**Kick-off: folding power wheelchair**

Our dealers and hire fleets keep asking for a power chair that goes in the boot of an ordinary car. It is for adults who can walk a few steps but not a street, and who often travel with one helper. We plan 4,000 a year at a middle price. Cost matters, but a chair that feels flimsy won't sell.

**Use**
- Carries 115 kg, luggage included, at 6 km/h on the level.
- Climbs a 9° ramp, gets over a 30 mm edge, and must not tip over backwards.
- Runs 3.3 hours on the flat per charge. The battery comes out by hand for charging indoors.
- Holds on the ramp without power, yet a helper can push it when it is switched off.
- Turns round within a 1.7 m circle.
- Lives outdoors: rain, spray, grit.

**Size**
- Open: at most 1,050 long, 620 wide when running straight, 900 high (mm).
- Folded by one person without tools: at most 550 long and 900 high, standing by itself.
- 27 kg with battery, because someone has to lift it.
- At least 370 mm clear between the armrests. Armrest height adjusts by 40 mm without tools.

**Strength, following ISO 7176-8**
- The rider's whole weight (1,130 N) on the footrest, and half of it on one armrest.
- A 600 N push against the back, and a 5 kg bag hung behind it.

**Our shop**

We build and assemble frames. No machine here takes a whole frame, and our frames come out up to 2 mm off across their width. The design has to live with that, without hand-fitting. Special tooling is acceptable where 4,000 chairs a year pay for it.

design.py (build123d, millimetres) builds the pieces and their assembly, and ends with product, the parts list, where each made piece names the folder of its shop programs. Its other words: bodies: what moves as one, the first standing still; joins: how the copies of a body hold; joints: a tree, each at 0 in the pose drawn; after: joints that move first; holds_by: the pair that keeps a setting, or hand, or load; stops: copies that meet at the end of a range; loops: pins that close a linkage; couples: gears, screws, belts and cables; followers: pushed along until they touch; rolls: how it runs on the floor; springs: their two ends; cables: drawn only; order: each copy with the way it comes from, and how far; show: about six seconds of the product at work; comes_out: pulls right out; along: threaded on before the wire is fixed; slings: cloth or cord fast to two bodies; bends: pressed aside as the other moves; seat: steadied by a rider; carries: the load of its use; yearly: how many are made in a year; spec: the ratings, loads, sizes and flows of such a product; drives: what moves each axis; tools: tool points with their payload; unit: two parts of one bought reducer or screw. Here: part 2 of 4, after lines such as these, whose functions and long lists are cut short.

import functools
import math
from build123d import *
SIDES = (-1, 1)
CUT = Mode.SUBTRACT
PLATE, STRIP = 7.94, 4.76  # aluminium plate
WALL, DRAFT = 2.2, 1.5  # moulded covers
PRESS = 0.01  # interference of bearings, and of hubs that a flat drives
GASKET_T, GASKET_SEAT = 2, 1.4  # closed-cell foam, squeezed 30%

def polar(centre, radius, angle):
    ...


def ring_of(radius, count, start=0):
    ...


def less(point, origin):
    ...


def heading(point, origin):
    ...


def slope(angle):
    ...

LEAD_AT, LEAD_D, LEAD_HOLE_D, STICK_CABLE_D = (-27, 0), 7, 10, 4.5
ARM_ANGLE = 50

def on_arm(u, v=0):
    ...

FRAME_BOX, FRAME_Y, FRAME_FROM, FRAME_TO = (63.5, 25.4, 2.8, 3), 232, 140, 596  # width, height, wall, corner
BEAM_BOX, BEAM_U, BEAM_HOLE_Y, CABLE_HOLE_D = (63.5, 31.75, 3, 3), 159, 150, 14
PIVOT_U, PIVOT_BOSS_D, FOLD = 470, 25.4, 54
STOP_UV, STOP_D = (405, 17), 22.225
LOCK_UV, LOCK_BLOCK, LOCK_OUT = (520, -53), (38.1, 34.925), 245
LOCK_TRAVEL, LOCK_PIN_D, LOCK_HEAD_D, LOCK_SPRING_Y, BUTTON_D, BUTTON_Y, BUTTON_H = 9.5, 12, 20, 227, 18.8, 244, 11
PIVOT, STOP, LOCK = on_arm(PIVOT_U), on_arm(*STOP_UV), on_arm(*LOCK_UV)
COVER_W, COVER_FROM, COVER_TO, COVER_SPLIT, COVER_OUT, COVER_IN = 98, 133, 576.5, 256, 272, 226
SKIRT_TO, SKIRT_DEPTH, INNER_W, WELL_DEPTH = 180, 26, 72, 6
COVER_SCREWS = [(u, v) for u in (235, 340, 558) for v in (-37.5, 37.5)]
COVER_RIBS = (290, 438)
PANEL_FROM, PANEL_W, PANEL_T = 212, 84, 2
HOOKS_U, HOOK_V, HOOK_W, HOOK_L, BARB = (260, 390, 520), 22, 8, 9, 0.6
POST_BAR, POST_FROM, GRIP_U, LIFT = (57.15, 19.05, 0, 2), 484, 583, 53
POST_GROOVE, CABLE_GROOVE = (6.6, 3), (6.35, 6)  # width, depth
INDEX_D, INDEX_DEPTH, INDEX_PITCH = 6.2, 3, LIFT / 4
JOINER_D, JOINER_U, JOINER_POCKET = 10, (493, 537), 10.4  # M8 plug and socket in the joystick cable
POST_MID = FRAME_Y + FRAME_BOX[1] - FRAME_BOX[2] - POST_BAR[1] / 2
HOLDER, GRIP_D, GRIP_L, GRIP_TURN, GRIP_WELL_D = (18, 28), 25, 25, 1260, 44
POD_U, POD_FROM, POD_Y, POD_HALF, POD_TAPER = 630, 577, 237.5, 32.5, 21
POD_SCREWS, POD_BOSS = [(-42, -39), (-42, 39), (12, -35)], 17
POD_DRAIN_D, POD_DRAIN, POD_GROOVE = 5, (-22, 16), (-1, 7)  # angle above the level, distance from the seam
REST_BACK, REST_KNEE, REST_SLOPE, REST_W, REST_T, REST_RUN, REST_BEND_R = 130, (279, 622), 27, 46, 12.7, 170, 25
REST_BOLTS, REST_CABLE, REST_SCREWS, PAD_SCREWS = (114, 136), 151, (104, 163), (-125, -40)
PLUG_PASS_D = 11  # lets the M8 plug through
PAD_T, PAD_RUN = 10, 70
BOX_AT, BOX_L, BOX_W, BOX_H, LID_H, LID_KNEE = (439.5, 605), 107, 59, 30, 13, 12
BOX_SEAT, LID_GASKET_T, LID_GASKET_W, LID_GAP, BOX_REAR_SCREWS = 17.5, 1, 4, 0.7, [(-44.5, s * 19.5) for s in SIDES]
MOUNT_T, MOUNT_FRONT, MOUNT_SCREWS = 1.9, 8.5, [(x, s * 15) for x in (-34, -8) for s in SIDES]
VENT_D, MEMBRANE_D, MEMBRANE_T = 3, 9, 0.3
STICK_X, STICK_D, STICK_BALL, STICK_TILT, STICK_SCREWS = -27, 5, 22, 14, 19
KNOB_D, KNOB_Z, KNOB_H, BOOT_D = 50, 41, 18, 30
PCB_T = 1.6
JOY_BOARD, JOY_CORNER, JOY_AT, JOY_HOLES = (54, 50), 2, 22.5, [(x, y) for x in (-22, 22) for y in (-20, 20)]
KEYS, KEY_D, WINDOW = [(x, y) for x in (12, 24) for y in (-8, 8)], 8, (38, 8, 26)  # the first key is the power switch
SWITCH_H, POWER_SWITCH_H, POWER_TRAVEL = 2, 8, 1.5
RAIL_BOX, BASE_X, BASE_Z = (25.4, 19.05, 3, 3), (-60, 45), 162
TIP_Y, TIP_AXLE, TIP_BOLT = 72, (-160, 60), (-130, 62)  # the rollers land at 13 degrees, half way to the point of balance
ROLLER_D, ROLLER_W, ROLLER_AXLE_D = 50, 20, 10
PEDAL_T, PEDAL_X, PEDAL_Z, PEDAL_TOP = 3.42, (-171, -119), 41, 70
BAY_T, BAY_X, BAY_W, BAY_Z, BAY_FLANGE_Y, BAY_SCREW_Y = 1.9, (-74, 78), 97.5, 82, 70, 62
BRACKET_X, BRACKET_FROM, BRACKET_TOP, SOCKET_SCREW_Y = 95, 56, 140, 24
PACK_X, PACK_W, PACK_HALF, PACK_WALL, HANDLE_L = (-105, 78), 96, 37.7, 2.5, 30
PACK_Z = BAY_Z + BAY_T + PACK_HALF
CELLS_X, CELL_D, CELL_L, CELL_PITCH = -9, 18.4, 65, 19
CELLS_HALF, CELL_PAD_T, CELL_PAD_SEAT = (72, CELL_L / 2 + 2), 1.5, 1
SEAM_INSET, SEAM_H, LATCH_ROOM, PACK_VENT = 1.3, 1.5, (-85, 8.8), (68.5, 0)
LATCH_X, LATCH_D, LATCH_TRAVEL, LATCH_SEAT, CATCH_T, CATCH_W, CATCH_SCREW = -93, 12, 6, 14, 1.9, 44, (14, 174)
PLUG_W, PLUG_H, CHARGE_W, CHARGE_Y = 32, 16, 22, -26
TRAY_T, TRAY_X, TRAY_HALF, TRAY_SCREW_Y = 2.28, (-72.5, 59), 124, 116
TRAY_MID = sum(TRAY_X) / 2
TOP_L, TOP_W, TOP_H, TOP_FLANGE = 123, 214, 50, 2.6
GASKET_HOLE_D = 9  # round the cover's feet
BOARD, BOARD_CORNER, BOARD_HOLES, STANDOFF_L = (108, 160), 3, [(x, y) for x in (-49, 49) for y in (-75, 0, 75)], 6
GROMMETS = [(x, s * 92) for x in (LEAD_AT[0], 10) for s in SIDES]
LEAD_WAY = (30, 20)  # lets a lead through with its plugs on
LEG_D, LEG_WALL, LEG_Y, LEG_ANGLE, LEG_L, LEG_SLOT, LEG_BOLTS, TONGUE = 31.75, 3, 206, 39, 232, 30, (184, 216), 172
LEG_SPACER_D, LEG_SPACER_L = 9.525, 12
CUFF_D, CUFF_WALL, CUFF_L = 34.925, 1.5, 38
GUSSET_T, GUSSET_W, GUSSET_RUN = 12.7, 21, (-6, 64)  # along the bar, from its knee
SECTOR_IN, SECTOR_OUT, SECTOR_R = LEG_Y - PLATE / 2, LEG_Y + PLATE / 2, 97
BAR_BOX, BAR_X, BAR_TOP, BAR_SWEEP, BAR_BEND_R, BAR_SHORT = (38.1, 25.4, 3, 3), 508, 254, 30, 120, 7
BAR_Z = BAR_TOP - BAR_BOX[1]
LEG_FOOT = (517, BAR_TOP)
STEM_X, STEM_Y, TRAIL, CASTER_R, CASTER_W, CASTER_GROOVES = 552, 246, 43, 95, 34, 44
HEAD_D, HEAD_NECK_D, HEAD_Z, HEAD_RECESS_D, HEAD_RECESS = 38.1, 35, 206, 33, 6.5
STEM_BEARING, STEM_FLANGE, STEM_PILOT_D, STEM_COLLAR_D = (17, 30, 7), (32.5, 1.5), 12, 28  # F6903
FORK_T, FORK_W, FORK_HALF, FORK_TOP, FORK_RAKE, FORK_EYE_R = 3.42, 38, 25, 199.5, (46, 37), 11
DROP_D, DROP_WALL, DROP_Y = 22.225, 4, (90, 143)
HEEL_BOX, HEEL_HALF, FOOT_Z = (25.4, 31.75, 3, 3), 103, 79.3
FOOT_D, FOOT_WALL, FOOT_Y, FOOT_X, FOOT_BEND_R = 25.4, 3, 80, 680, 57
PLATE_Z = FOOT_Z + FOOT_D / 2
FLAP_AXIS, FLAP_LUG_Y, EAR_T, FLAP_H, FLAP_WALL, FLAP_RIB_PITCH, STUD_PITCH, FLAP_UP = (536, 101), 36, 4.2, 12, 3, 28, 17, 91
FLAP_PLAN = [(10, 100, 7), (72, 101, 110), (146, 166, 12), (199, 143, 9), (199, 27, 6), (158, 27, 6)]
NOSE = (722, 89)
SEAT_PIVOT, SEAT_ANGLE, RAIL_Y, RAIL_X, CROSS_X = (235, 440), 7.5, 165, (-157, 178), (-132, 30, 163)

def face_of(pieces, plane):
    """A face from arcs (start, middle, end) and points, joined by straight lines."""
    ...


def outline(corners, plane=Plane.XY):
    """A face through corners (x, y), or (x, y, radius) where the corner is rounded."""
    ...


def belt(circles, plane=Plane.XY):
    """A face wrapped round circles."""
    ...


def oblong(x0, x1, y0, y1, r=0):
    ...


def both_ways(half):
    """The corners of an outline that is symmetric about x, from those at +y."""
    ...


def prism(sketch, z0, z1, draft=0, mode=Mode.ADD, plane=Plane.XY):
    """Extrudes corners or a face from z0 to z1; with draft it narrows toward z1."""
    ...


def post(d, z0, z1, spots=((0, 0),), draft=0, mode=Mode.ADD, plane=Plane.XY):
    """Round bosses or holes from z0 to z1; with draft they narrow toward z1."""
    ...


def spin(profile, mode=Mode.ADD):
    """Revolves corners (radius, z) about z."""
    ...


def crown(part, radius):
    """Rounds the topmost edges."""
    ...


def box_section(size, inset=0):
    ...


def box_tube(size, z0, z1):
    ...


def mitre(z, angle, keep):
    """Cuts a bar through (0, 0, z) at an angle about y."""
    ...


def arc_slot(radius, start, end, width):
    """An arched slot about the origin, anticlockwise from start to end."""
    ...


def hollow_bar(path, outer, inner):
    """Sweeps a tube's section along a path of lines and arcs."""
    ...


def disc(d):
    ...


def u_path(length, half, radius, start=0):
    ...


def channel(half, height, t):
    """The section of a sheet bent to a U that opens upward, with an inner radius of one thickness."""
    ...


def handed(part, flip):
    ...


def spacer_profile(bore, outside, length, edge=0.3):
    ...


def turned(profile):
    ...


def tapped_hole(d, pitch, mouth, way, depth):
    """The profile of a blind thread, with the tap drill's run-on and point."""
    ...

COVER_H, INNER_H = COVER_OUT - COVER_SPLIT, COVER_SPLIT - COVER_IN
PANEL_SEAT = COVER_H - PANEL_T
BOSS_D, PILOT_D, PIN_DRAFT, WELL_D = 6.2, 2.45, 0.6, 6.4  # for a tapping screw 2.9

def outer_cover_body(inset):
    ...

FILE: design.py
def skirt_step(far=700):
    """What lies inboard of the seam, above the skirt that wraps the arm's foot."""
    with BuildPart() as step:
        prism([(SKIRT_TO - 3.2, -SKIRT_DEPTH - 1), (SKIRT_TO, 0), (far, 0), (far, -SKIRT_DEPTH - 1)], -far, far, plane=Plane.XZ)
    return step.part


def cover_wells():
    with BuildPart() as wells:
        post(WELL_D + 0.6, COVER_H, 2 - WELL_DEPTH, COVER_SCREWS, 1)
    return wells.part


def frame_notch():
    with BuildPart() as notch:
        prism(oblong(COVER_TO - 5, COVER_TO + 2, -FRAME_BOX[0] / 2 - 0.6, FRAME_BOX[0] / 2 + 0.6), -1, FRAME_Y + FRAME_BOX[1] - COVER_SPLIT + 0.4, 3)
    return notch.part


def make_outer_cover():
    ceiling, frame = PANEL_SEAT - WALL, FRAME_Y + FRAME_BOX[1] - COVER_SPLIT
    with BuildPart() as cover:
        add(outer_cover_body(0))
        add(outer_cover_body(WALL), mode=CUT)
        add(skirt_step(), mode=CUT)
        prism(oblong(PANEL_FROM - 0.2, COVER_TO + 1, -PANEL_W / 2 - 0.2, PANEL_W / 2 + 0.2), PANEL_SEAT, COVER_H, mode=CUT)
        add(frame_notch(), mode=CUT)
        post(WELL_D + 3.9, ceiling, -WELL_DEPTH, COVER_SCREWS, 1)
        add(cover_wells(), mode=CUT)
        post(3.2, -WELL_DEPTH, 0, COVER_SCREWS, mode=CUT)
        post(CABLE_HOLE_D + 0.2, COVER_H - WALL, frame - FRAME_BOX[2], [(BEAM_U, 0)], 1)  # locates the cover in the arm's hole
        post(CABLE_HOLE_D - 2.4, frame - FRAME_BOX[2], COVER_H - WALL, [(BEAM_U, 0)], 0.6, CUT)
        for u in COVER_RIBS:
            prism(oblong(u - 0.8, u + 0.8, -30, 30), ceiling, frame, 0.7)
        for u in HOOKS_U:
            for s in SIDES:
                prism(oblong(u - HOOK_W / 2 - 2, u + HOOK_W / 2 + 2, s * HOOK_V, s * (HOOK_V + 1.8)), ceiling, PANEL_SEAT - HOOK_L, 0.7)
                prism(oblong(u - HOOK_W / 2 - 0.3, u + HOOK_W / 2 + 0.3, s * (HOOK_V - 3.5), s * HOOK_V), ceiling, PANEL_SEAT, mode=CUT)
    return cover.part


def make_colour_panel():
    with BuildPart() as panel:
        prism(oblong(PANEL_FROM, COVER_TO - 0.5, -PANEL_W / 2, PANEL_W / 2, 1), 0, PANEL_T)
        crown(panel, 0.6)
        for u in HOOKS_U:
            for s in SIDES:
                hook = [(HOOK_V - 1.7, 0), (HOOK_V - 1.3, -HOOK_L - 3), (HOOK_V - 0.4, -HOOK_L - 3), (HOOK_V + BARB, -HOOK_L - 1), (HOOK_V + BARB + 0.02, -HOOK_L - BARB), (HOOK_V - 0.05, 0.07 - HOOK_L), (HOOK_V - 0.05, 0)]
                flank = [(u - HOOK_W / 2, 0), (u - HOOK_W / 2 + 0.3, -HOOK_L - 3), (u + HOOK_W / 2 - 0.3, -HOOK_L - 3), (u + HOOK_W / 2, 0)]
                add(crossing([(s * v, z) for v, z in hook], flank))
    return panel.part


def crossing(end_view, side_view, far=700):
    """The solid that has these two outlines, along x and along y."""
    with BuildPart() as solid:
        prism(end_view, -far, far, plane=Plane.YZ)
        prism(side_view, -far, far, mode=Mode.INTERSECT, plane=Plane.XZ)
    return solid.part


def inner_cover_body(inset, past=0):
    flare = math.hypot(1, (COVER_W - INNER_W) / 2 / INNER_H)
    rim, top = COVER_W / 2 - inset * flare, INNER_W / 2 - inset * flare + inset * (COVER_W - INNER_W) / 2 / INNER_H
    with BuildPart() as body:
        prism([(-rim, 0), (rim, 0), (top, INNER_H - inset, 5 - inset), (-top, INNER_H - inset, 5 - inset)], SKIRT_TO + 0.5 - past, COVER_TO + past, plane=Plane.YZ)
    return body.part


def inner_cover(s):
    """z points inboard, so v lies along s * y."""
    with BuildPart() as bosses:
        post(BOSS_D + 0.6, INNER_H, WELL_DEPTH, COVER_SCREWS, 1)
        add(inner_cover_body(WALL / 2), mode=Mode.INTERSECT)
    with BuildPart() as cover:
        add(inner_cover_body(0))
        add(inner_cover_body(WALL, 1), mode=CUT)
        add(bosses.part)
        post(PILOT_D, WELL_DEPTH, WELL_DEPTH + 15, COVER_SCREWS, PIN_DRAFT, CUT)
        for u in COVER_RIBS:
            prism(oblong(u - 0.8, u + 0.8, -28, 28), INNER_H - WALL, COVER_SPLIT - FRAME_Y, 0.7)
        for d, u, v in ((PIVOT_BOSS_D + 7, PIVOT_U, 0), (STOP_D + 7, *STOP_UV)):
            post(d, INNER_H - WALL - 0.1, INNER_H, [(u, s * v)], mode=CUT)
        prism([(GRIP_U + u, v, r) for u, v, r in holder_plan(2)], INNER_H - WALL - 0.1, INNER_H, mode=CUT)
        if s < 0:
            add(lock_notch(), mode=CUT)
    return cover.part


def lock_notch():
    with BuildPart() as notch:
        prism(oblong(LOCK_UV[0] - LOCK_BLOCK[0] / 2 - 2, LOCK_UV[0] + LOCK_BLOCK[0] / 2 + 2, FRAME_BOX[0] / 2 - 2, COVER_W, 2), INNER_H, 0, 3)
    return notch.part


def make_right_inner_cover():
    return inner_cover(-1)


def make_left_inner_cover():
    return inner_cover(1)


# Armrests and pods

def on_rest(run, rise=0):
    """A point on the armrest's slope, measured from the underside of its knee."""
    return polar(polar(REST_KNEE, run, -REST_SLOPE), rise, 90 - REST_SLOPE)


def in_pod(point):
    centre = on_arm(POD_U)
    return (*polar((0, 0), math.dist(point[:2], centre), heading(point, centre) - ARM_ANGLE), *point[2:])


POST_MITRE = ARM_ANGLE + REST_SLOPE - 90
POST_TO = POD_U + in_pod(REST_KNEE)[0] - in_pod(REST_KNEE)[1] * slope(POST_MITRE)
POST_NORMAL = Vector(-slope(POST_MITRE), 0, 1).normalized()
POST_TAPS = [(v, 0, POD_U + u) for u, v in (in_pod(on_rest(run)) for run in REST_BOLTS)]
POST_STOPS, POCKET_U = (GRIP_U - LIFT - 3, GRIP_U + 3), (JOINER_U[0] - 3, JOINER_U[1] + 3)
INDEX_U = [GRIP_U - k * INDEX_PITCH for k in range(5)]


def make_armrest_post():
    """The grip screw enters one of the index holes and clamps on its floor; backed off, it runs in the groove, whose ends are the stops.
    The joystick cable and its joiner lie in the front edge."""
    (width, depth), (cable_w, cable_depth), front, half = POST_GROOVE, CABLE_GROOVE, -POST_BAR[0] / 2, POST_BAR[1] / 2
    with BuildPart() as bar:
        prism(box_section(POST_BAR), POST_FROM, POST_TO + 10)
        mitre(POST_TO, POST_MITRE, Keep.BOTTOM)
        for s in SIDES:
            prism(oblong(-width / 2, width / 2, *POST_STOPS, width / 2), s * (half - depth), s * half, mode=CUT, plane=Plane.XZ)
            post(INDEX_D, s * (half - depth - INDEX_DEPTH), s * half, [(0, u) for u in INDEX_U], mode=CUT, plane=Plane.XZ)
        prism(oblong(front, front + cable_depth, -cable_w / 2, cable_w / 2), POST_FROM, POST_TO + 10, mode=CUT)
        prism(oblong(-JOINER_POCKET / 2, JOINER_POCKET / 2, *POCKET_U, JOINER_POCKET / 2), front, front + JOINER_POCKET, mode=CUT, plane=Plane.YZ)
        with Locations(*[Plane(at, z_dir=POST_NORMAL) for at in POST_TAPS]):
            add(turned(tapped_hole(8, 1.25, 0, -1, 15)), mode=CUT)
    return bar.part


def make_cable_joiner():
    (start, end), r, neck = JOINER_U, JOINER_D / 2, STICK_CABLE_D / 2 + 0.5
    return turned([(0, start), (neck, start), (r, start + 4), (r, end - 4), (neck, end), (0, end)])


def holder_plan(grow=0):
    return oblong(-HOLDER[0] / 2 - grow, HOLDER[0] / 2 + grow, -HOLDER[1] / 2 - grow, HOLDER[1] / 2 + grow, 3 + grow)


def make_holder_plate():
    with BuildPart() as plate:
        prism(holder_plan(), 0, PLATE)
        post(6, 0, PLATE, mode=CUT)
    return plate.part


def make_grip_screw():
    with BuildPart() as grip:
        spin([(0, -GRIP_L), (2.4, -GRIP_L), (3, 0.6 - GRIP_L), (3, 0), (7, 0), (GRIP_D / 2, 2), (GRIP_D / 2, 10, 2.5), (0, 10)])
        post(9, 0, 10, ring_of(GRIP_D / 2 + 2.5, 5), mode=CUT)
    return grip.part


def rest_section(low, high, run, back):
    """The side view of a layer of the armrest, about its knee."""
    knee = lambda rise: (rise * slope(REST_SLOPE / 2), rise, REST_BEND_R + rise)
    return [(back, low), knee(low), less(on_rest(run, low), REST_KNEE), less(on_rest(run, high), REST_KNEE), knee(high), (back, high)]


REST_PLANE = Plane((0, 0, 0), x_dir=(1, 0, -slope(REST_SLOPE)), z_dir=(slope(REST_SLOPE), 0, 1))
REST_PLAN = [(REST_BACK - REST_KNEE[0], -REST_W / 2, 12), (REST_RUN + 20, -REST_W / 2), (REST_RUN + 20, REST_W / 2), (REST_BACK - REST_KNEE[0], REST_W / 2, 12)]
REST_HOLES = [(d, [(run, s * (POST_MID - POD_Y)) for run in runs for s in SIDES]) for d, runs in ((8.4, REST_BOLTS), (PLUG_PASS_D, [REST_CABLE]))]  # one row for each hand


def make_armrest_frame():
    with BuildPart() as frame:
        prism(rest_section(0, REST_T, REST_RUN, REST_BACK - REST_KNEE[0]), -REST_W / 2, REST_W / 2, plane=Plane.XZ)
        prism(REST_PLAN, -REST_RUN, REST_RUN, mode=Mode.INTERSECT)
        for d, spots in REST_HOLES:
            post(d, 0, REST_T, spots, mode=CUT, plane=REST_PLANE)
        post(3.3, 0, REST_T, [(x, 0) for x in PAD_SCREWS], mode=CUT)
        for run in REST_SCREWS:
            for s in SIDES:
                x, z = less(on_rest(run, REST_T / 2), REST_KNEE)
                with Locations(Pos(x, s * REST_W / 2, z) * Rot(90 * s, 0, 0)):
                    add(turned(tapped_hole(4, 0.7, 0, 1, 10)), mode=CUT)
    return frame.part


def pad_body(inset):
    back, end = REST_BACK - REST_KNEE[0] - 1.5 + inset, less(on_rest(PAD_RUN, REST_T + PAD_T), REST_KNEE)[0] - 2 - inset
    half = REST_W / 2 + 1.5 - inset
    with BuildPart() as body:
        prism([(back, -half, 13 - inset), (end, -half, 5 - inset), (end, half, 5 - inset), (back, half, 13 - inset)], -PAD_RUN / 2, REST_T + PAD_T + 1, 1)
        prism(rest_section(REST_T, REST_T + PAD_T - inset, REST_RUN, back - 5), -REST_W, REST_W, mode=Mode.INTERSECT, plane=Plane.XZ)
        if not inset:
            top = [f for f in body.faces() if f.normal_at().Z > 0.7]
            fillet([e for f in top for e in f.edges() if sum(e in g.edges() for g in top) == 1], 3.5)
    return body.part


def make_armrest_pad():
    spots = [(x, 0) for x in PAD_SCREWS]
    with BuildPart() as pad:
        add(pad_body(0))
        add(pad_body(3.2), mode=CUT)
        post(7.5, REST_T + PAD_T - 3.2, REST_T, spots, 2)
        post(2.2, REST_T, REST_T + PAD_T - 2.2, spots, mode=CUT)
        for s in SIDES:
            prism(oblong(PAD_SCREWS[0] - 14, PAD_SCREWS[1] + 30, s * 8, s * 10.4), REST_T + PAD_T - 3.2, REST_T, 2)
    return pad.part


def pod_body(inner, inset):
    r, foot = COVER_W / 2 - inset, POD_FROM - POD_U + inset
    with BuildPart() as body:
        prism([(foot, -r, 4 - inset), (r, -r, r), (r, r, r), (foot, r, 4 - inset)], 0, POD_HALF - inset, DRAFT)
        crown(body, 3 - inset)
        if inner:
            split(bisect_by=Plane((foot, 0, POD_HALF - POD_TAPER - 0.4 * inset), z_dir=(-1, 0, 1)), keep=Keep.BOTTOM)
    return body.part


def rest_wells():
    return [in_pod(on_rest(run, REST_T / 2)) for run in REST_SCREWS]


def rest_seat(joystick):
    """The control box's mount lies between the pod and the armrest."""
    return REST_W / 2 + MOUNT_T * joystick


GRIP_WELL, GRIP_WELL_FLOOR = [(GRIP_U - POD_U, 0)], POD_Y - FRAME_Y + 0.6


def pod_wells(joystick):
    with BuildPart() as wells:
        post(WELL_D + 1.4, POD_HALF, 2 - POD_BOSS, POD_SCREWS, 0.8)
        post(9, POD_HALF, rest_seat(joystick) + 2, rest_wells(), 1)
        post(GRIP_WELL_D, POD_HALF, GRIP_WELL_FLOOR, GRIP_WELL, DRAFT)
    return wells.part


def pod_notches(inner, joystick):
    """The ways out for the arm frame, the armrest and the control box."""
    frame = POD_Y - FRAME_Y if inner else FRAME_Y + FRAME_BOX[1] - POD_Y
    x0, x1, z0 = BOX_AT[0] - BOX_L / 2, BOX_AT[0] + BOX_L / 2, BOX_AT[1]
    with BuildPart() as notches:
        prism(oblong(POD_FROM - POD_U - 3, POD_FROM - POD_U + 6, -FRAME_BOX[0] / 2 - 1.6, FRAME_BOX[0] / 2 + 1.6), 0, frame + 0.6, 3)
        prism([in_pod(on_rest(run, rise)) for run, rise in ((66, -1.5), (90, -1.5), (90, REST_T + 1.5), (66, REST_T + 1.5))], 0, REST_W / 2 + 0.3, 3)
        if joystick:
            prism([in_pod(c) for c in oblong(x0 - 1.9, x1, z0 - LID_H - 1.9, z0 + BOX_H + 10)], 0, POD_HALF - WALL, 3)
    return notches.part


@functools.cache
def pod_half(inner, joystick):
    """x is u about the pod's centre, y is v, z points away from the seam."""
    with BuildPart() as bosses:
        if inner:
            post(WELL_D + 4.8, POD_HALF, -POD_BOSS, POD_SCREWS, 0.8)
            post(12.6, POD_HALF, rest_seat(joystick), rest_wells(), 1)
            post(GRIP_WELL_D + 3.6, POD_HALF, GRIP_WELL_FLOOR, GRIP_WELL, DRAFT)
            split(bisect_by=Plane.YZ.offset(POD_FROM - POD_U + 1), keep=Keep.TOP)
            split(bisect_by=Plane((POD_FROM - POD_U, 0, POD_HALF - POD_TAPER - 1), z_dir=(-1, 0, 1)), keep=Keep.BOTTOM)
            split(bisect_by=Plane.XY.offset(POD_HALF - 1), keep=Keep.BOTTOM)
        else:
            post(BOSS_D + 0.4, POD_HALF - WALL, POD_BOSS, POD_SCREWS, 1)
            post(PILOT_D, POD_BOSS, POD_HALF - WALL, POD_SCREWS, PIN_DRAFT, CUT)
    with BuildPart() as half:
        add(pod_body(inner, 0))
        add(pod_body(inner, WALL), mode=CUT)
        add(pod_notches(inner, joystick), mode=CUT)
        add(bosses.part)
        if inner:
            add(pod_wells(joystick), mode=CUT)
            post(3.2, -POD_BOSS, 3 - POD_BOSS, POD_SCREWS, mode=CUT)
            post(4.5, REST_W / 2, POD_HALF, rest_wells(), mode=CUT)
        elif joystick:
            r, (angle, start) = COVER_W / 2, POD_GROOVE
            prism([(r - 0.8, start), (r + 1, start), (r + 1, POD_HALF), (r - 1.5, POD_HALF)], -0.8, 0.8, mode=CUT, plane=Plane.XZ.rotated((0, 0, angle - ARM_ANGLE)))
    return half.part


DRAIN_WAY = Vector(*polar((0, 0), 1, POD_DRAIN[0] - ARM_ANGLE))
DRAIN_MOUTH = DRAIN_WAY * COVER_W / 2 + Vector(0, 0, POD_DRAIN[1])


def make_outer_joystick_cover():
    with BuildPart() as cover:
        add(pod_half(False, True))
        post(POD_DRAIN_D, 0, 2 * WALL, mode=CUT, plane=Plane(DRAIN_MOUTH, z_dir=-DRAIN_WAY))
    return cover.part


def make_inner_joystick_cover():
    return handed(pod_half(True, True), True)


def make_outer_hand_rest():
    return handed(pod_half(False, False), True)


def make_inner_hand_rest():
    return handed(pod_half(True, False), False)


JOY_SCREWS = [(JOY_AT + x, y) for x, y in JOY_HOLES]
LID_SCREWS, STICK_SPOTS = JOY_SCREWS + BOX_REAR_SCREWS, [(STICK_X, s * STICK_SCREWS) for s in SIDES]
BOX_CABLE, SOUNDER, SOUND_HOLE = (-20, 7.5), (-2, -18), (24, 8)  # cable and sound hole as the lid lies


def box_plan(inset):
    return oblong(inset - BOX_L / 2, BOX_L / 2 - inset, inset - BOX_W / 2, BOX_W / 2 - inset, 4.5 - inset)


def control_box_body(inset):
    with BuildPart() as body:
        prism(box_plan(inset), 0, BOX_H - inset, 1)
        crown(body, 2.8 - inset)
    return body.part


def window_shape(grow=0):
    x, length, width = WINDOW
    return oblong(x - length / 2 - grow, x + length / 2 + grow, -width / 2 - grow, width / 2 + grow, 1.5)


def make_control_box():
    ceiling = BOX_H - WALL
    with BuildPart() as box:
        add(control_box_body(0))
        add(control_box_body(WALL), mode=CUT)
        post(BOSS_D, ceiling, BOX_SEAT, JOY_SCREWS + STICK_SPOTS, 1)
        post(PILOT_D, BOX_SEAT, ceiling + 0.7, JOY_SCREWS + STICK_SPOTS, PIN_DRAFT, CUT)
        post(BOSS_D, ceiling, BOX_SEAT - PCB_T, BOX_REAR_SCREWS, 1)
        post(PILOT_D, BOX_SEAT - PCB_T, ceiling, BOX_REAR_SCREWS, PIN_DRAFT, CUT)
        post(16, ceiling, BOX_H, [(STICK_X, 0)], mode=CUT)
        post(KEY_D + 0.4, ceiling, BOX_H, KEYS, mode=CUT)
        prism(window_shape(), ceiling, BOX_H, mode=CUT)
        prism(window_shape(2.1), BOX_H - 1, BOX_H, mode=CUT)
    return box.part


LID_SLOPE = (LID_H - 2.6) / (BOX_L / 2 - LID_KNEE)


def lid_nose(inset):
    return Plane((LID_KNEE, 0, LID_H - 1.03 * inset), x_dir=(1, 0, -LID_SLOPE), z_dir=(LID_SLOPE, 0, 1))


def lid_body(inset):
    """The lid lies upside down: its z points to the floor."""
    with BuildPart() as body:
        prism(box_plan(inset), LID_GAP, LID_H - inset, 1)
        split(bisect_by=lid_nose(inset), keep=Keep.BOTTOM)
    return body.part


def lid_wells():
    with BuildPart() as wells:
        post(WELL_D + 0.5, LID_H, PCB_T + 4 - BOX_SEAT, LID_SCREWS, 0.8)
        post(PILOT_D, LID_H, LID_H - 9, MOUNT_SCREWS, PIN_DRAFT)
    return wells.part


def make_control_lid():
    with BuildPart() as bosses:
        post(WELL_D + 3.3, LID_H, PCB_T + 2 - BOX_SEAT, LID_SCREWS, 0.8)
        post(BOSS_D + 0.2, PCB_T + 2 - BOX_SEAT, PCB_T - BOX_SEAT, LID_SCREWS, 2)
        post(BOSS_D + 0.6, LID_H, LID_H - 11, MOUNT_SCREWS, 1)
        split(bisect_by=lid_nose(1), keep=Keep.BOTTOM)
        split(bisect_by=Plane.XY.offset(LID_H - 1), keep=Keep.BOTTOM)
    with BuildPart() as lid:
        add(lid_body(0))
        add(lid_body(WALL), mode=CUT)
        add(bosses.part)
        add(lid_wells(), mode=CUT)
        post(3.3, PCB_T - BOX_SEAT, PCB_T + 4 - BOX_SEAT, LID_SCREWS, 1, CUT)
        post(PLUG_PASS_D, LID_H - WALL, LID_H, [BOX_CABLE], mode=CUT)
        post(VENT_D, 0, LID_H, [SOUND_HOLE], mode=CUT)
    return lid.part


def make_lid_gasket():
    with BuildPart() as gasket:
        prism(box_plan(0), 0, LID_GASKET_T)
        prism(box_plan(LID_GASKET_W), 0, LID_GASKET_T, mode=CUT)
    return gasket.part


MOUNT_HALF, MOUNT_PASS_D = REST_W / 2 + MOUNT_T, PLUG_PASS_D + 5
MOUNT_HOLES = [(x - BOX_AT[0], BOX_AT[1] - LID_H - z) for x, z in (on_rest(run, REST_T / 2) for run in REST_SCREWS)]
MOUNT_EDGE = [(-BOX_L / 2, 5.6, 1), (-71.5, 5.6, 4), (-71.5, 15.6, 4), (-6.5, 48.6, 5), (-6.5, 16, 3), (MOUNT_FRONT, 9.5, 3)]


def make_control_mount():
    """Straddles the armrest and carries the control box; it lies upside down, like the lid."""
    with BuildPart() as mount:
        prism(channel(MOUNT_HALF, 50, MOUNT_T), -BOX_L, BOX_L, plane=Plane.YZ)
        prism([(-BOX_L / 2, 0), *MOUNT_EDGE, (MOUNT_FRONT, 0)], -MOUNT_HALF, MOUNT_HALF, mode=Mode.INTERSECT, plane=Plane.XZ)
        post(4.5, -MOUNT_HALF, MOUNT_HALF, MOUNT_HOLES, mode=CUT, plane=Plane.XZ)
        post(3.4, 0, MOUNT_T, MOUNT_SCREWS, mode=CUT)
        post(MOUNT_PASS_D, 0, MOUNT_T, [BOX_CABLE], mode=CUT)
    return mount.part


def make_joystick_board():
    with BuildPart() as board:
        prism(oblong(-JOY_BOARD[0] / 2, JOY_BOARD[0] / 2, -JOY_BOARD[1] / 2, JOY_BOARD[1] / 2, JOY_CORNER), 0, PCB_T)
        post(3.2, 0, PCB_T, JOY_HOLES, mode=CUT)
    return board.part


KEYPAD_FEET = [(18, -12.5), (18, 12.5), (8, 2), (28, 0)]  # stand on the board


def make_keypad():
    xs, ys = zip(*KEYS)
    with BuildPart() as keypad:
        prism(oblong(min(xs) - 6.5, max(xs) + 6.5, min(ys) - 7, max(ys) + 7, 3), -1, 0)
        for keys, proud, switch in ((KEYS[:1], 1.2 + POWER_TRAVEL, POWER_SWITCH_H), (KEYS[1:], 1.2, SWITCH_H)):
            post(KEY_D, 0, WALL + proud, keys, 2)
            post(3.4, -1, BOX_SEAT + switch + 0.2 + WALL - BOX_H, keys, 2)
        post(3.2, -1, BOX_SEAT + WALL - BOX_H, KEYPAD_FEET, 2)
    return keypad.part


def make_display_window():
    with BuildPart() as window:
        prism(window_shape(2), 0, 1)
    return window.part


def make_joystick_base():
    """z = 0 is the centre of the stick's ball."""
    seat = BOX_SEAT - STICK_BALL
    with BuildPart() as base:
        prism(oblong(-13, 13, -13, 13, 3), -20, 4)
        prism(oblong(-5, 5, -STICK_SCREWS - 4.5, STICK_SCREWS + 4.5, 4), seat - 2, seat)
        post(3.2, seat - 2, seat, [(0, s * STICK_SCREWS) for s in SIDES], mode=CUT)
        Sphere(6.05, mode=CUT)
        throat = STICK_D / 2 / math.cos(math.radians(STICK_TILT))
        spin([(0, 0), (throat, 0), (throat + 5 * slope(STICK_TILT), 5), (0, 5)], mode=CUT)
    return base.part


def make_joystick_stick():
    with BuildPart() as stick:
        Sphere(6)
        post(STICK_D, 0, KNOB_Z + KNOB_H - WALL - STICK_BALL)
    return stick.part


def knob_body(inset):
    r = KNOB_D / 2 - inset
    return turned([(0, 0), (r, 0), (r - 0.4, 4, 5 - inset), (r - 5, KNOB_H - inset, 14 - inset), (0, KNOB_H - inset)])


def make_joystick_knob():
    with BuildPart() as knob:
        add(knob_body(0))
        add(knob_body(WALL), mode=CUT)
        post(STICK_D + 4, KNOB_H - WALL, 3, draft=1)
        post(STICK_D - 0.09, 3, KNOB_H - WALL, mode=CUT)
        post(STICK_D + 0.6, 3, KNOB_H - WALL - 6, draft=2, mode=CUT)
    return knob.part


BOOT_NECK_D = STICK_D - 0.4  # stretched over the stick


def boot_inside():
    r = BOOT_D / 2
    return [(r - 3.5, 0), (r - 3.8, 3.5), (r - 6.3, 4), (r - 6.6, 7.5), (r - 9.1, 8), (r - 9.4, 11), (BOOT_NECK_D / 2, 11.5)]

def make_joystick_boot():
    r = BOOT_D / 2
    return turned([*boot_inside(), (BOOT_NECK_D / 2, 13), (r - 8.2, 12.3), (r - 7.9, 9), (r - 5.4, 8.5), (r - 5.1, 5), (r - 2.6, 4.5), (r - 2.3, 1.3), (r, 1.2), (r, 0)])


# Battery, controller and pedal

BAY_HALF, BAY_H = BAY_W / 2 + BAY_T, BASE_Z - BAY_Z


def make_battery_frame():
    t, half = BAY_T, BAY_HALF
    wing = [(half, 0, 2 * t), (half, BAY_H - t, t), (BAY_FLANGE_Y, BAY_H - t), (BAY_FLANGE_Y, BAY_H), (half - t, BAY_H, 2 * t), (half - t, t, t)]
    with BuildPart() as frame:
        prism(wing + [(-c[0], *c[1:]) for c in wing[::-1]], *BAY_X, plane=Plane.YZ)
        post(4.8, BAY_H - t, BAY_H, [(x, s * BAY_SCREW_Y) for x in BASE_X for s in SIDES], mode=CUT)
        post(20, 0, t, [(x, 0) for x in BASE_X], mode=CUT)  # drains
    return frame.part


BRACKET_LEG, BRACKET_H = BRACKET_X + BAY_T - BRACKET_FROM, BRACKET_TOP - BAY_Z - 2 * BAY_T
SOCKET_HOLES = [(s * SOCKET_SCREW_Y, PACK_Z - BAY_Z - 2 * BAY_T) for s in SIDES]


def make_connector_bracket():
    """Lies on its front face; y points up."""
    with BuildPart() as bracket:
        prism(channel(BAY_HALF + BAY_T, BRACKET_LEG, BAY_T), -BRACKET_H, 0, plane=Plane.XZ)
        post(4.8, 0, BAY_T, SOCKET_HOLES, mode=CUT)
    return bracket.part


def make_battery_socket():
    depth = BRACKET_X - PACK_X[1] - 2
    with BuildPart() as socket:
        prism(oblong(-SOCKET_SCREW_Y - 6, SOCKET_SCREW_Y + 6, -11, 11, 3), 0, depth)
        post(4, 0, 10, [(s * SOCKET_SCREW_Y, 0) for s in SIDES], mode=CUT)
        for x in (-10, 0, 10):
            prism(oblong(x - 0.75, x + 0.75, -4, 4), depth, depth + 10)  # blades: plus, data, minus
    return socket.part


def make_battery_plug():
    """z = 0 is the case's outer face, and z points out of it."""
    with BuildPart() as plug:
        prism(oblong(-PLUG_W / 2, PLUG_W / 2, -PLUG_H / 2, PLUG_H / 2), -12, 2)
        for z0, z1 in ((0, 2), (-PACK_WALL - 2.3, -PACK_WALL - 0.3)):
            prism(oblong(-PLUG_W / 2 - 3, PLUG_W / 2 + 3, -PLUG_H / 2 - 3, PLUG_H / 2 + 3, 2), z0, z1)
        for x in (-10, 0, 10):
            prism(oblong(x - 0.8, x + 0.8, -4.3, 4.3), -9, 2, mode=CUT)
    return plug.part


CATCH_X = BASE_X[0] - RAIL_BOX[0] / 2
CATCH_L, CATCH_LIP, CATCH_RAMP, CATCH_H = 33, 12, 30, 20


def make_lock_bracket():
    """x points back from the base beam; z = 0 is the underside."""
    t = CATCH_T
    ramp = polar((CATCH_L, 0), CATCH_LIP, CATCH_RAMP)
    with BuildPart() as bracket:
        prism([(0, CATCH_H), (0, 0, 2 * t), (CATCH_L, 0, 2 * t), ramp, polar(ramp, t, CATCH_RAMP + 90), (CATCH_L - t * slope(CATCH_RAMP / 2), t, t), (t, t, t), (t, CATCH_H)], -CATCH_W / 2, CATCH_W / 2, plane=Plane.XZ)
        post(LATCH_D + 0.6, 0, t, [(CATCH_X - LATCH_X, 0)], mode=CUT)
        post(4.8, 0, t, [(s * CATCH_SCREW[0], CATCH_SCREW[1] - BASE_Z + t) for s in SIDES], mode=CUT, plane=Plane.YZ)
    return bracket.part


def pack_plan(inset):
    return oblong(PACK_X[0] + inset, PACK_X[1] - inset, inset - PACK_W / 2, PACK_W / 2 - inset, 8 - inset)


def pack_body(inset):
    with BuildPart() as body:
        prism(pack_plan(inset), 0, PACK_HALF - inset, 1)
        crown(body, 4 - inset)
    return body.part


def pack_seam(z):
    """The top's tongue, or the bottom's rebate: a shear joint for the ultrasonic weld."""
    with BuildPart() as seam:
        prism(pack_plan(SEAM_INSET), 0, z)
        prism(pack_plan(PACK_WALL + 0.2 * (z > 0)), 0, z, mode=CUT)
        if z < 0:
            prism(oblong(0, PACK_X[1], -PLUG_W / 2 - 0.4, PLUG_W / 2 + 0.4), 0, z, mode=CUT)
            prism(oblong(PACK_X[0], 0, CHARGE_Y - CHARGE_W / 2 - 1.3, CHARGE_Y + CHARGE_W / 2 + 1.3), 0, z, mode=CUT)
    return seam.part


def latch_walls():
    """They part the latch's drained room from the cells."""
    (front, half), ceiling, t = LATCH_ROOM, PACK_HALF - PACK_WALL, 2.4
    with BuildPart() as walls:
        prism(oblong(PACK_X[0] - 5, front + t, -half - t, half + t, 3 + t), ceiling, 0, 0.5)
        prism(oblong(PACK_X[0] - 9, front + 0.3, -half - 0.3, half + 0.3, 3.3), 0, ceiling, 0.5, CUT)
        split(bisect_by=Plane.YZ.offset(PACK_X[0] + 2), keep=Keep.TOP)
    return walls.part


def plug_notch():
    with BuildPart() as notch:
        prism(oblong(PACK_X[1] - 5, PACK_X[1] + 3, -PLUG_W / 2 - 0.4, PLUG_W / 2 + 0.4), 0, PLUG_H / 2, 2)
    return notch.part


def charge_notch():
    """The bottom lies upside down."""
    with BuildPart() as notch:
        prism(oblong(PACK_X[0] - 3, PACK_X[0] + 5, -CHARGE_Y - CHARGE_W / 2 - 1.3, -CHARGE_Y + CHARGE_W / 2 + 1.3), 0, CHARGE_W, 3)
    return notch.part


def make_charging_socket():
    """Slides into its notch; z = 0 is the case's outer face, z points out of it, and y = 0 is the seam."""
    half = CHARGE_W / 2
    with BuildPart() as socket:
        prism(oblong(-half, half, -CHARGE_W, 0), -12, 2)
        for z0, z1 in ((0, 2), (-PACK_WALL - 2.6, -PACK_WALL - 0.6)):
            prism(oblong(-half - 3, half + 3, -CHARGE_W - 3, 0, 2), z0, z1)
        post(16, -8, 2, [(0, -half)], mode=CUT)
        post(2.4, -8, -1, [polar((0, -half), 4, angle) for angle in (0, 180, 270)])
    return socket.part


def battery_half(top):
    ceiling, (length, width) = PACK_HALF - PACK_WALL, CELLS_HALF
    with BuildPart() as handle:
        prism(oblong(PACK_X[0] - HANDLE_L, PACK_X[0] + 10, -40, 40, 12), 0, 18, 1.5)
        prism(oblong(PACK_X[0] - HANDLE_L + 3.4, PACK_X[0] + 20, -36.6, 36.6, 9), 18, 0, 1.5, CUT)
    with BuildPart() as half:
        add(pack_body(0))
        if top:
            add(handle.part)
        add(pack_body(PACK_WALL), mode=CUT)
        add(plug_notch(), mode=CUT)
        add(latch_walls())
        for s in SIDES:  # ribs round the cell block
            prism(oblong(CELLS_X - 60, CELLS_X + 60, s * (width + 0.1), s * (width + 1.9)), ceiling, ceiling - 8, 1)
            for x in (CELLS_X - length - 1, CELLS_X + length + 1):
                prism(oblong(x - 0.9, x + 0.9, s * 16, s * 42), ceiling, ceiling - 8, 1)
        if top:
            add(pack_seam(-SEAM_H))
            post(LATCH_D + 0.4, ceiling, PACK_HALF, [(LATCH_X, 0)], mode=CUT)
        else:
            add(pack_seam(SEAM_H), mode=CUT)
            add(charge_notch(), mode=CUT)
            post(VENT_D, ceiling, PACK_HALF, [PACK_VENT, *((LATCH_X, y) for y in (-7, 0, 7))], mode=CUT)  # the cells' vent, and the latch's drains
            post(10.6, ceiling, ceiling - LATCH_SEAT, [(LATCH_X, 0)], 1)
            post(6.5, ceiling - LATCH_SEAT, ceiling, [(LATCH_X, 0)], 0.6, CUT)
    return half.part


def make_battery_top():
    return battery_half(True)


def make_battery_bottom():
    return battery_half(False)


def make_cell_block():
    """28 cells 18650 between two holders, with the management board at one side."""
    (length, width), high, rise = CELLS_HALF, PACK_HALF - PACK_WALL - CELL_PAD_SEAT, CELL_PITCH * math.sqrt(3) / 2
    with BuildPart() as cells:
        post(CELL_D, -CELL_L / 2, CELL_L / 2, [((k - 3.25 + row % 2 / 2) * CELL_PITCH, (row - 1.5) * rise) for k in range(7) for row in range(4)], plane=Plane.XZ)
        for s in SIDES:
            prism(oblong(-length, length, -high, high, 3), s * (width - 3), s * width, plane=Plane.XZ)
        prism(oblong(-55, 55, -25, 25), width, width + 6, plane=Plane.XZ)
    return cells.part


CELL_PAD = oblong(3 - CELLS_HALF[0], CELLS_HALF[0] - 3, -CELLS_HALF[1], CELLS_HALF[1], 3)


def make_cell_pad():
    with BuildPart() as pad:
        prism(CELL_PAD, 0, CELL_PAD_T)
    return pad.part


LATCH_COLLAR = PACK_HALF - PACK_WALL
LATCH = [(0, LATCH_TRAVEL - LATCH_COLLAR), (2.5, LATCH_TRAVEL - LATCH_COLLAR), (3, LATCH_TRAVEL - LATCH_COLLAR + 0.5), (3, LATCH_COLLAR - 2), (7.5, LATCH_COLLAR - 2), (7.5, LATCH_COLLAR),
         (LATCH_D / 2, LATCH_COLLAR), (LATCH_D / 2, PACK_HALF + 3.2), (LATCH_D / 2 - 2.5, PACK_HALF + 5.7), (0, PACK_HALF + 5.7)]


def make_battery_latch():
    return turned(LATCH)


TRAY_SCREWS = [(x - TRAY_MID, s * TRAY_SCREW_Y) for x in BASE_X for s in SIDES]
TRAY_L = TRAY_X[1] - TRAY_X[0]
TRAY_PLAN = oblong(-TRAY_L / 2, TRAY_L / 2, -TRAY_HALF, TRAY_HALF, 6)


def lead_way(grow, x=0, y=0):
    length, r = (size / 2 + grow for size in LEAD_WAY)
    return belt([(x + s * (length - r), y, r) for s in SIDES])


def make_tray_grommet(bore):
    with BuildPart() as grommet:
        prism(lead_way(0), 0, TRAY_T)
        for z0, z1 in ((0, -2), (TRAY_T, TRAY_T + 2)):
            prism(lead_way(1.5), z0, z1, 14)
        post(bore, -2, TRAY_T + 2, mode=CUT)
    return grommet.part


def make_controller_tray():
    with BuildPart() as tray:
        prism(TRAY_PLAN, 0, TRAY_T)
        post(4.8, 0, TRAY_T, TRAY_SCREWS, mode=CUT)
        post(4.2, 0, TRAY_T, BOARD_HOLES, mode=CUT)
        for x, y in GROMMETS:
            prism(lead_way(0, x - TRAY_MID, y), 0, TRAY_T, mode=CUT)
    return tray.part


def top_plan(inset):
    return oblong(inset - TOP_L / 2, TOP_L / 2 - inset, inset - TOP_W / 2, TOP_W / 2 - inset, 12 - inset)


def make_cover_gasket():
    with BuildPart() as gasket:
        prism(TRAY_PLAN, 0, GASKET_T)
        prism(top_plan(WALL), 0, GASKET_T, mode=CUT)
        post(GASKET_HOLE_D, 0, GASKET_T, TRAY_SCREWS, mode=CUT)
    return gasket.part


def top_cover_body(inset):
    with BuildPart() as body:
        prism(top_plan(inset), 0, TOP_H - inset, 3)
        crown(body, 8 - inset)
    return body.part


def make_top_cover():
    with BuildPart() as cover:
        add(top_cover_body(0))
        prism(TRAY_PLAN, 0, TOP_FLANGE)
        post(GASKET_HOLE_D - 0.4, 0, -GASKET_SEAT, TRAY_SCREWS, 3)
        add(top_cover_body(WALL), mode=CUT)
        post(4.8, -GASKET_SEAT, TOP_FLANGE, TRAY_SCREWS, mode=CUT)
        for y in (-60, 0, 60):
            prism(oblong(-48, 48, y - 0.7, y + 0.7), TOP_H - WALL, TOP_H - WALL - 3, 1)
    return cover.part


THERMAL_PAD = (-17, 52)
PHASE_PLUG, PHASE_PINS, HALL_PLUG, BRAKE_PLUG = 70, 5.7, (27, 65.5), (-24, 65.5)  # from the line through the thermal pads
BATTERY_PLUG, BATTERY_PINS, PACK_PLUG, JOYSTICK_PLUG = (29.6, 72), 7.2, (14, 74), (27, -72)
MOTOR_PLUG_H, BATTERY_PLUG_H, MOTOR_PLUG_V = 25, 28, PHASE_PLUG + 4 - PHASE_PINS / 2  # mated


def make_controller_board():
    with BuildPart() as board:
        prism(oblong(-BOARD[0] / 2, BOARD[0] / 2, -BOARD[1] / 2, BOARD[1] / 2, BOARD_CORNER), 0, PCB_T)
        post(3.2, 0, PCB_T, BOARD_HOLES, mode=CUT)
        post(3, 0, PCB_T, [(THERMAL_PAD[0] + u * 10.87, s * (PHASE_PLUG - 2)) for u in SIDES for s in SIDES], mode=CUT)  # pegs of the Molex Mega-Fit plugs
        post(1.8, 0, PCB_T, [(THERMAL_PAD[0] + k * PHASE_PINS, s * (MOTOR_PLUG_V + row * PHASE_PINS / 2)) for k in (-1, 0, 1) for row in SIDES for s in SIDES], mode=CUT)
        post(4.5, 0, PCB_T, [(BATTERY_PLUG[0] + s * BATTERY_PINS / 2, BATTERY_PLUG[1]) for s in SIDES], mode=CUT)
    return board.part


def make_motor_connector():
    """Molex Mega-Fit: the header, with the lead's receptacle latched in."""
    with BuildPart() as connector:
        prism(oblong(-12.2, 12.2, -6.3, 6.3, 1), 0, 14.8)
        prism(oblong(-9, 9, -5.8, 5.8, 1), 14.8, MOTOR_PLUG_H)
        prism(oblong(-2.5, 2.5, -7.8, -5.8), 10, MOTOR_PLUG_H - 2)
    return connector.part


def make_battery_connector():
    """XT60: the plug, with the lead's socket and its solder cups."""
    with BuildPart() as connector:
        prism([(-7.8, -1.5), (-5.3, -4), (7.8, -4), (7.8, 4), (-5.3, 4), (-7.8, 1.5)], 0, BATTERY_PLUG_H - 4)
        post(4.5, BATTERY_PLUG_H - 4, BATTERY_PLUG_H, [(s * BATTERY_PINS / 2, 0) for s in SIDES])
    return connector.part


def make_thermal_pad():
    with BuildPart() as pad:
        prism(oblong(-12, 12, -26, 26, 1), 0, STANDOFF_L - TRAY_T)
    return pad.part


def make_grommet(bore, hole, wall):
    r = hole / 2
    return turned([(bore / 2, -2), (r + 1, -2), (r + 1.5, 0), (r, 0), (r, wall), (r + 1.5, wall), (r + 1, wall + 2), (bore / 2, wall + 2)])


PEDAL_BOLTS = [(x, z - PEDAL_Z) for x, z in (TIP_AXLE, TIP_BOLT)]
PEDAL_HOLES = [(sum(PEDAL_X) / 2, y) for y in range(-48, 49, 24)]


def make_pedal():
    with BuildPart() as pedal:
        prism(channel(TIP_Y, PEDAL_TOP - PEDAL_Z, PEDAL_T), *PEDAL_X, plane=Plane.YZ)
        post(6.6, -TIP_Y, TIP_Y, PEDAL_BOLTS, mode=CUT, plane=Plane.XZ)
        post(12, 0, PEDAL_T, PEDAL_HOLES, mode=CUT)
    return pedal.part


ROLLER_SLEEVE = spacer_profile(6.2, ROLLER_AXLE_D - 0.15, ROLLER_W + 1)


def make_roller_sleeve():
    return turned(ROLLER_SLEEVE)


def make_roller():
    r, half = ROLLER_D / 2, ROLLER_W / 2
    side = [(ROLLER_AXLE_D / 2, half), (9, half), (10, half - 4), (r - 9, half - 4), (r - 8, half - 0.5), (r, half - 0.5, 5)]
    return turned(side + [(c[0], -c[1], *c[2:]) for c in side[::-1]])


# Front frame: one aluminium weldment

def on_leg(run, rise=0):
    return polar(polar(LEG_FOOT, run, 180 - LEG_ANGLE), rise, 90 - LEG_ANGLE)


LEG_SLOT_W, LEG_HOLE_D = PLATE + 0.16, 9.7
LEG_SLOT_END = LEG_L - LEG_SLOT - LEG_SLOT_W / 2


def footed_tube(d, wall, length):
    """z runs up the leg from its foot; x points up and forward."""
    with BuildPart() as tube:
        post(d, -d, length)
        post(d - 2 * wall, -d, length, mode=CUT)
        mitre(0, LEG_ANGLE - 90, Keep.TOP)
    return tube.part


def make_leg_cuff():
    return footed_tube(CUFF_D, CUFF_WALL, CUFF_L)


def make_leg():
    with BuildPart() as leg:
        add(footed_tube(LEG_D, LEG_WALL, LEG_L))
        prism(oblong(-LEG_SLOT_W / 2, LEG_SLOT_W / 2, LEG_SLOT_END, LEG_L + LEG_SLOT_W, LEG_SLOT_W / 2), -LEG_D, LEG_D, mode=CUT, plane=Plane.YZ)
        post(LEG_HOLE_D, -LEG_D, LEG_D, [(0, run) for run in LEG_BOLTS], mode=CUT, plane=Plane.XZ)
    return leg.part


LEG_SPACER = spacer_profile(6.2, LEG_SPACER_D, LEG_SPACER_L)


def make_leg_spacer():
    """Passes the leg's wall, so that the bolt clamps solid metal."""
    return turned(LEG_SPACER)


def segment(radius, chord_y):
    half = math.sqrt(radius ** 2 - chord_y ** 2)
    return face_of([[Vector(half, chord_y), Vector(0, radius), Vector(-half, chord_y)]], Plane.XY)


LEG_BORE_R, LEG_PLUG_L = LEG_D / 2 - LEG_WALL, 6


def leg_plug_room():
    with BuildPart() as room:
        prism(segment(LEG_BORE_R - 1.5, PLATE / 2 + 1.8), -LEG_PLUG_L, 0, DRAFT)
    return room.part


def make_leg_plug():
    """Closes the leg's end on one side of the sector."""
    with BuildPart() as plug:
        prism(segment(LEG_D / 2, PLATE / 2), 0, 1.8, DRAFT)
        prism(segment(LEG_BORE_R + 0.4, PLATE / 2), 0, -LEG_PLUG_L, 1)
        add(leg_plug_room(), mode=CUT)
    return plug.part


SECTOR_BUSH_D, LOCK_HOLE_D = 14, LOCK_HEAD_D + 0.5
LOCK_HOLES = [polar((0, 0), math.dist(LOCK, PIVOT), heading(LOCK, PIVOT) + turn) for turn in (0, FOLD)]


def sector_plate(stock):
    """With stock: before the lock holes are reamed."""
    tongue, root = 11.9, LEG_L - LEG_SLOT
    lock_r, lock_at = math.dist(LOCK, PIVOT), heading(LOCK, PIVOT)
    stop_r, stop_at, room = math.dist(STOP, PIVOT), heading(STOP, PIVOT), 1.5
    shift, middle, spread = math.degrees(room / stop_r), lock_at + FOLD / 2, FOLD / 2 + 11
    rim_end = lambda s: (*polar(polar(PIVOT, SECTOR_R, middle + s * spread), 10, middle + s * (spread + 90)), 6)
    corners = [(*on_leg(TONGUE, -tongue), 3), (*on_leg(TONGUE, tongue), 3), on_leg(root, tongue), (*on_leg(root, 20), 2), (*on_leg(LEG_L - 2, 25), 12),
               rim_end(-1), (*polar(PIVOT, SECTOR_R / math.cos(math.radians(spread)), middle), SECTOR_R), rim_end(1), (*polar(PIVOT, 36, 125), 30),
               (SEAT_PIVOT[0] - 17, SEAT_PIVOT[1] + 12, 12), (SEAT_PIVOT[0] - 13, SEAT_PIVOT[1] - 17, 8), STOP, polar(PIVOT, stop_r, stop_at + FOLD / 2), polar(PIVOT, stop_r, stop_at + FOLD),
               (*polar(PIVOT, stop_r + 13, stop_at + FOLD + 10), 2), (*on_leg(root, -20), 2), on_leg(root, -tongue)]
    with BuildPart() as sector:
        prism([less(c, PIVOT) for c in corners], 0, PLATE)
        prism(arc_slot(stop_r, stop_at + shift, stop_at + FOLD - shift, STOP_D + 2 * room), 0, PLATE, mode=CUT)
        prism(arc_slot(lock_r, lock_at, lock_at + FOLD, LOCK_PIN_D + 0.8), 0, PLATE, mode=CUT)
        post(LOCK_HOLE_D - 2 * stock, 0, PLATE, LOCK_HOLES, mode=CUT)
        post(SECTOR_BUSH_D, 0, PLATE, mode=CUT)
        post(8, 0, PLATE, [less(SEAT_PIVOT, PIVOT)], mode=CUT)
        post(6.6, 0, PLATE, [less(on_leg(run), PIVOT) for run in LEG_BOLTS], mode=CUT)
    return sector.part


def make_sector():
    """The leg's head: it turns about the fold pivot, carries the seat, rests on the stop boss and takes the lock pin."""
    return sector_plate(0)


BAR_REACH = STEM_X - BAR_X
BAR_KNEE = STEM_Y - BAR_REACH / slope(BAR_SWEEP)
BAR_END = polar((BAR_REACH, STEM_Y), -BAR_SHORT, 90 - BAR_SWEEP)


def bar_path():
    with BuildLine() as path:
        FilletPolyline((BAR_END[0], -BAR_END[1]), (0, -BAR_KNEE), (0, BAR_KNEE), BAR_END, radius=BAR_BEND_R)
    return path.wire()


def make_caster_bar():
    with BuildPart() as bar:
        hollow_bar(bar_path(), outline(box_section(BAR_BOX)), outline(box_section(BAR_BOX, BAR_BOX[2])))
        post(HEAD_D, -BAR_BOX[1], BAR_BOX[1], [(BAR_REACH, s * STEM_Y) for s in SIDES], mode=CUT)
    return bar.part


def make_leg_gusset():
    """Widens the bar behind, under the leg's heel; the origin is the bar's knee."""
    half, (start, end) = BAR_BOX[0] / 2, GUSSET_RUN
    at = lambda run, back: polar(polar((0, 0), run, 90 - BAR_SWEEP), back, 180 - BAR_SWEEP)
    knee = (-half, half * slope(BAR_SWEEP / 2), BAR_BEND_R + half)
    with BuildPart() as gusset:
        prism([at(start, 0), at(end, 0), at(end, half + 4), (*at(end - 18, half + GUSSET_W), 15), (*at(start + 20, half + GUSSET_W), 15), at(start, half - 1)], 0, GUSSET_T)
        prism([(-half, -BAR_BEND_R), (BAR_BEND_R, -BAR_BEND_R), at(BAR_BEND_R, half), knee], 0, GUSSET_T, mode=CUT)
    return gusset.part


HEAD_H = BAR_TOP - HEAD_Z


def head_tube_profile(stock=0):
    """With stock: before the one bore for both bearings is finished in the bar."""
    seat, recess, neck, step, floor = (STEM_BEARING[1] - PRESS) / 2, HEAD_RECESS_D / 2, HEAD_NECK_D / 2, BAR_Z - HEAD_Z, HEAD_H - HEAD_RECESS
    return [(seat + 0.4, 0), (neck - 0.4, 0), (neck, 0.4), (neck, step), (HEAD_D / 2, step), (HEAD_D / 2, HEAD_H), (recess + 0.4, HEAD_H), (recess, HEAD_H - 0.4), (recess, floor),
            (seat + 0.4, floor), (seat - stock, floor - 0.4 - stock), (seat - stock, 0.4 + stock)]


def make_head_tube():
    return turned(head_tube_profile())


def head_cap_room():
    return turned([(0, -4.5), (HEAD_RECESS_D / 2 - 1.6, -4.5), (HEAD_RECESS_D / 2 - 1.9, 2), (0, 2)])


def make_head_cap():
    seat = HEAD_RECESS_D / 2
    with BuildPart() as cap:
        spin([(0, -4.5), (seat - 0.3, -4.5), (seat + 0.3, -2.8), (seat + 0.3, 0), (HEAD_D / 2, 0), (HEAD_D / 2, 3.8, 2.6), (0, 3.8)])
        add(head_cap_room(), mode=CUT)
    return cap.part


HEEL_TOP = FOOT_Z + HEEL_BOX[1] / 2
DROP_LEAN = math.degrees(math.atan2(DROP_Y[1] - DROP_Y[0], BAR_Z - HEEL_TOP))
DROP_L = math.hypot(DROP_Y[1] - DROP_Y[0], BAR_Z - HEEL_TOP)


def make_drop_tube():
    with BuildPart() as tube:
        post(DROP_D, -DROP_D, DROP_L + DROP_D)
        post(DROP_D - 2 * DROP_WALL, -DROP_D, DROP_L + DROP_D, mode=CUT)
        mitre(0, DROP_LEAN, Keep.TOP)
        mitre(DROP_L, DROP_LEAN, Keep.BOTTOM)
    return tube.part


def make_heel_bar():
    with BuildPart() as bar:
        box_tube(HEEL_BOX, -HEEL_HALF, HEEL_HALF)
    return bar.part


HEEL_FRONT = BAR_X + HEEL_BOX[0] / 2


def foot_path():
    return u_path(FOOT_X - HEEL_FRONT, FOOT_Y, FOOT_BEND_R)


def make_foot_frame():
    with BuildPart() as frame:
        hollow_bar(foot_path(), disc(FOOT_D), disc(FOOT_D - 2 * FOOT_WALL))
    return frame.part


def make_flap_lug():
    circles = [(*FLAP_AXIS, 8), (HEEL_FRONT, HEEL_TOP - 3.5, 0), (HEEL_FRONT, HEEL_TOP - HEEL_BOX[1] + 4, 0)]
    with BuildPart() as lug:
        prism(belt([less(c, FLAP_AXIS) for c in circles]), 0, PLATE)
        post(6, 0, PLATE, mode=CUT)
    return lug.part


def make_roller_lug():
    (x, y), half = less((FOOT_X, FOOT_Z), NOSE), FOOT_D / 2 - 1
    with BuildPart() as lug:
        prism(belt([(0, 0, 9), (x + 15, y + half, 0), (x + 2, y + half, 0), (x + 2, y - half, 0), (x + 16, y - half + 6, 6)]), 0, STRIP)
        post(FOOT_D, 0, STRIP, [(x, y)], mode=CUT)
        post(6.6, 0, STRIP, mode=CUT)
    return lug.part


EAR_Y = FLAP_LUG_Y + PLATE + 0.3
FLAP_EYE = FLAP_AXIS[1] - PLATE_Z


def flap_plan(inset):
    face = outline(both_ways(FLAP_PLAN))
    return Face(face.outer_wire().offset_2d(-inset)) if inset else face


def footplate_room():
    with BuildPart() as room:
        prism(flap_plan(FLAP_WALL), 0, FLAP_H - FLAP_WALL, DRAFT)
    return room.part


def footplate_blank():
    """z = 0 is the underside; the hinge lies over the origin."""
    field = flap_plan(7)
    studs = [(x, y) for i in range(12) for j in range(-10, 11) if field.is_inside((x := 21 + i * STUD_PITCH * 0.87, y := (j + i % 2 / 2) * STUD_PITCH, 0))]
    with BuildPart() as ribs:
        for k in range(1, 7):
            prism(oblong(4 + k * FLAP_RIB_PITCH - 1.1, 4 + k * FLAP_RIB_PITCH + 1.1, -170, 170), FLAP_H - FLAP_WALL, 0, 1)
        for k in (-3, -2, -1, 0, 1, 2, 3):
            prism(oblong(0, 200, k * FOOT_Y / 2 - 1.1, k * FOOT_Y / 2 + 1.1), FLAP_H - FLAP_WALL, 0, 1)
        prism(flap_plan(FLAP_WALL / 2), 0, FLAP_H, mode=Mode.INTERSECT)
    with BuildPart() as plate:
        prism(flap_plan(0), 0, FLAP_H, DRAFT)
        crown(plate, 2)
        for s in SIDES:
            ear = [(s * EAR_Y, 0), (s * (EAR_Y + EAR_T), 0), (s * (EAR_Y + EAR_T - 0.25), 2 * FLAP_EYE), (s * (EAR_Y + 0.25), 2 * FLAP_EYE)]
            add(crossing(ear, [(-9, 0), (12, 0), (12, FLAP_H - 1), (22, FLAP_H - 1), (3, 2 * FLAP_EYE, 8), (-8.6, 2 * FLAP_EYE, 8)]))
        add(footplate_room(), mode=CUT)
        add(ribs.part)
        post(7, FLAP_H, FLAP_H + 1.4, studs, 35)
    return plate.part


def make_footplate():
    with BuildPart() as plate:
        add(footplate_blank())
        post(8.2, -FOOT_Y, FOOT_Y, [(0, FLAP_EYE)], mode=CUT, plane=Plane.XZ)
    return plate.part


# Casters

FORK_H = FORK_TOP - CASTER_R


def fork_edge(s):
    """The corners of a side plate's front (+1) or rear (-1) edge; x points from the stem to the axle, y down from the crown."""
    rake, top, x = FORK_RAKE[s > 0], FORK_H + FORK_EYE_R, s * FORK_W / 2
    eye = TRAIL + s * FORK_EYE_R / slope((90 - s * rake) / 2)
    return [(x, 0), (x, top - (eye - x) / slope(rake), 14), (eye, top, FORK_EYE_R)]
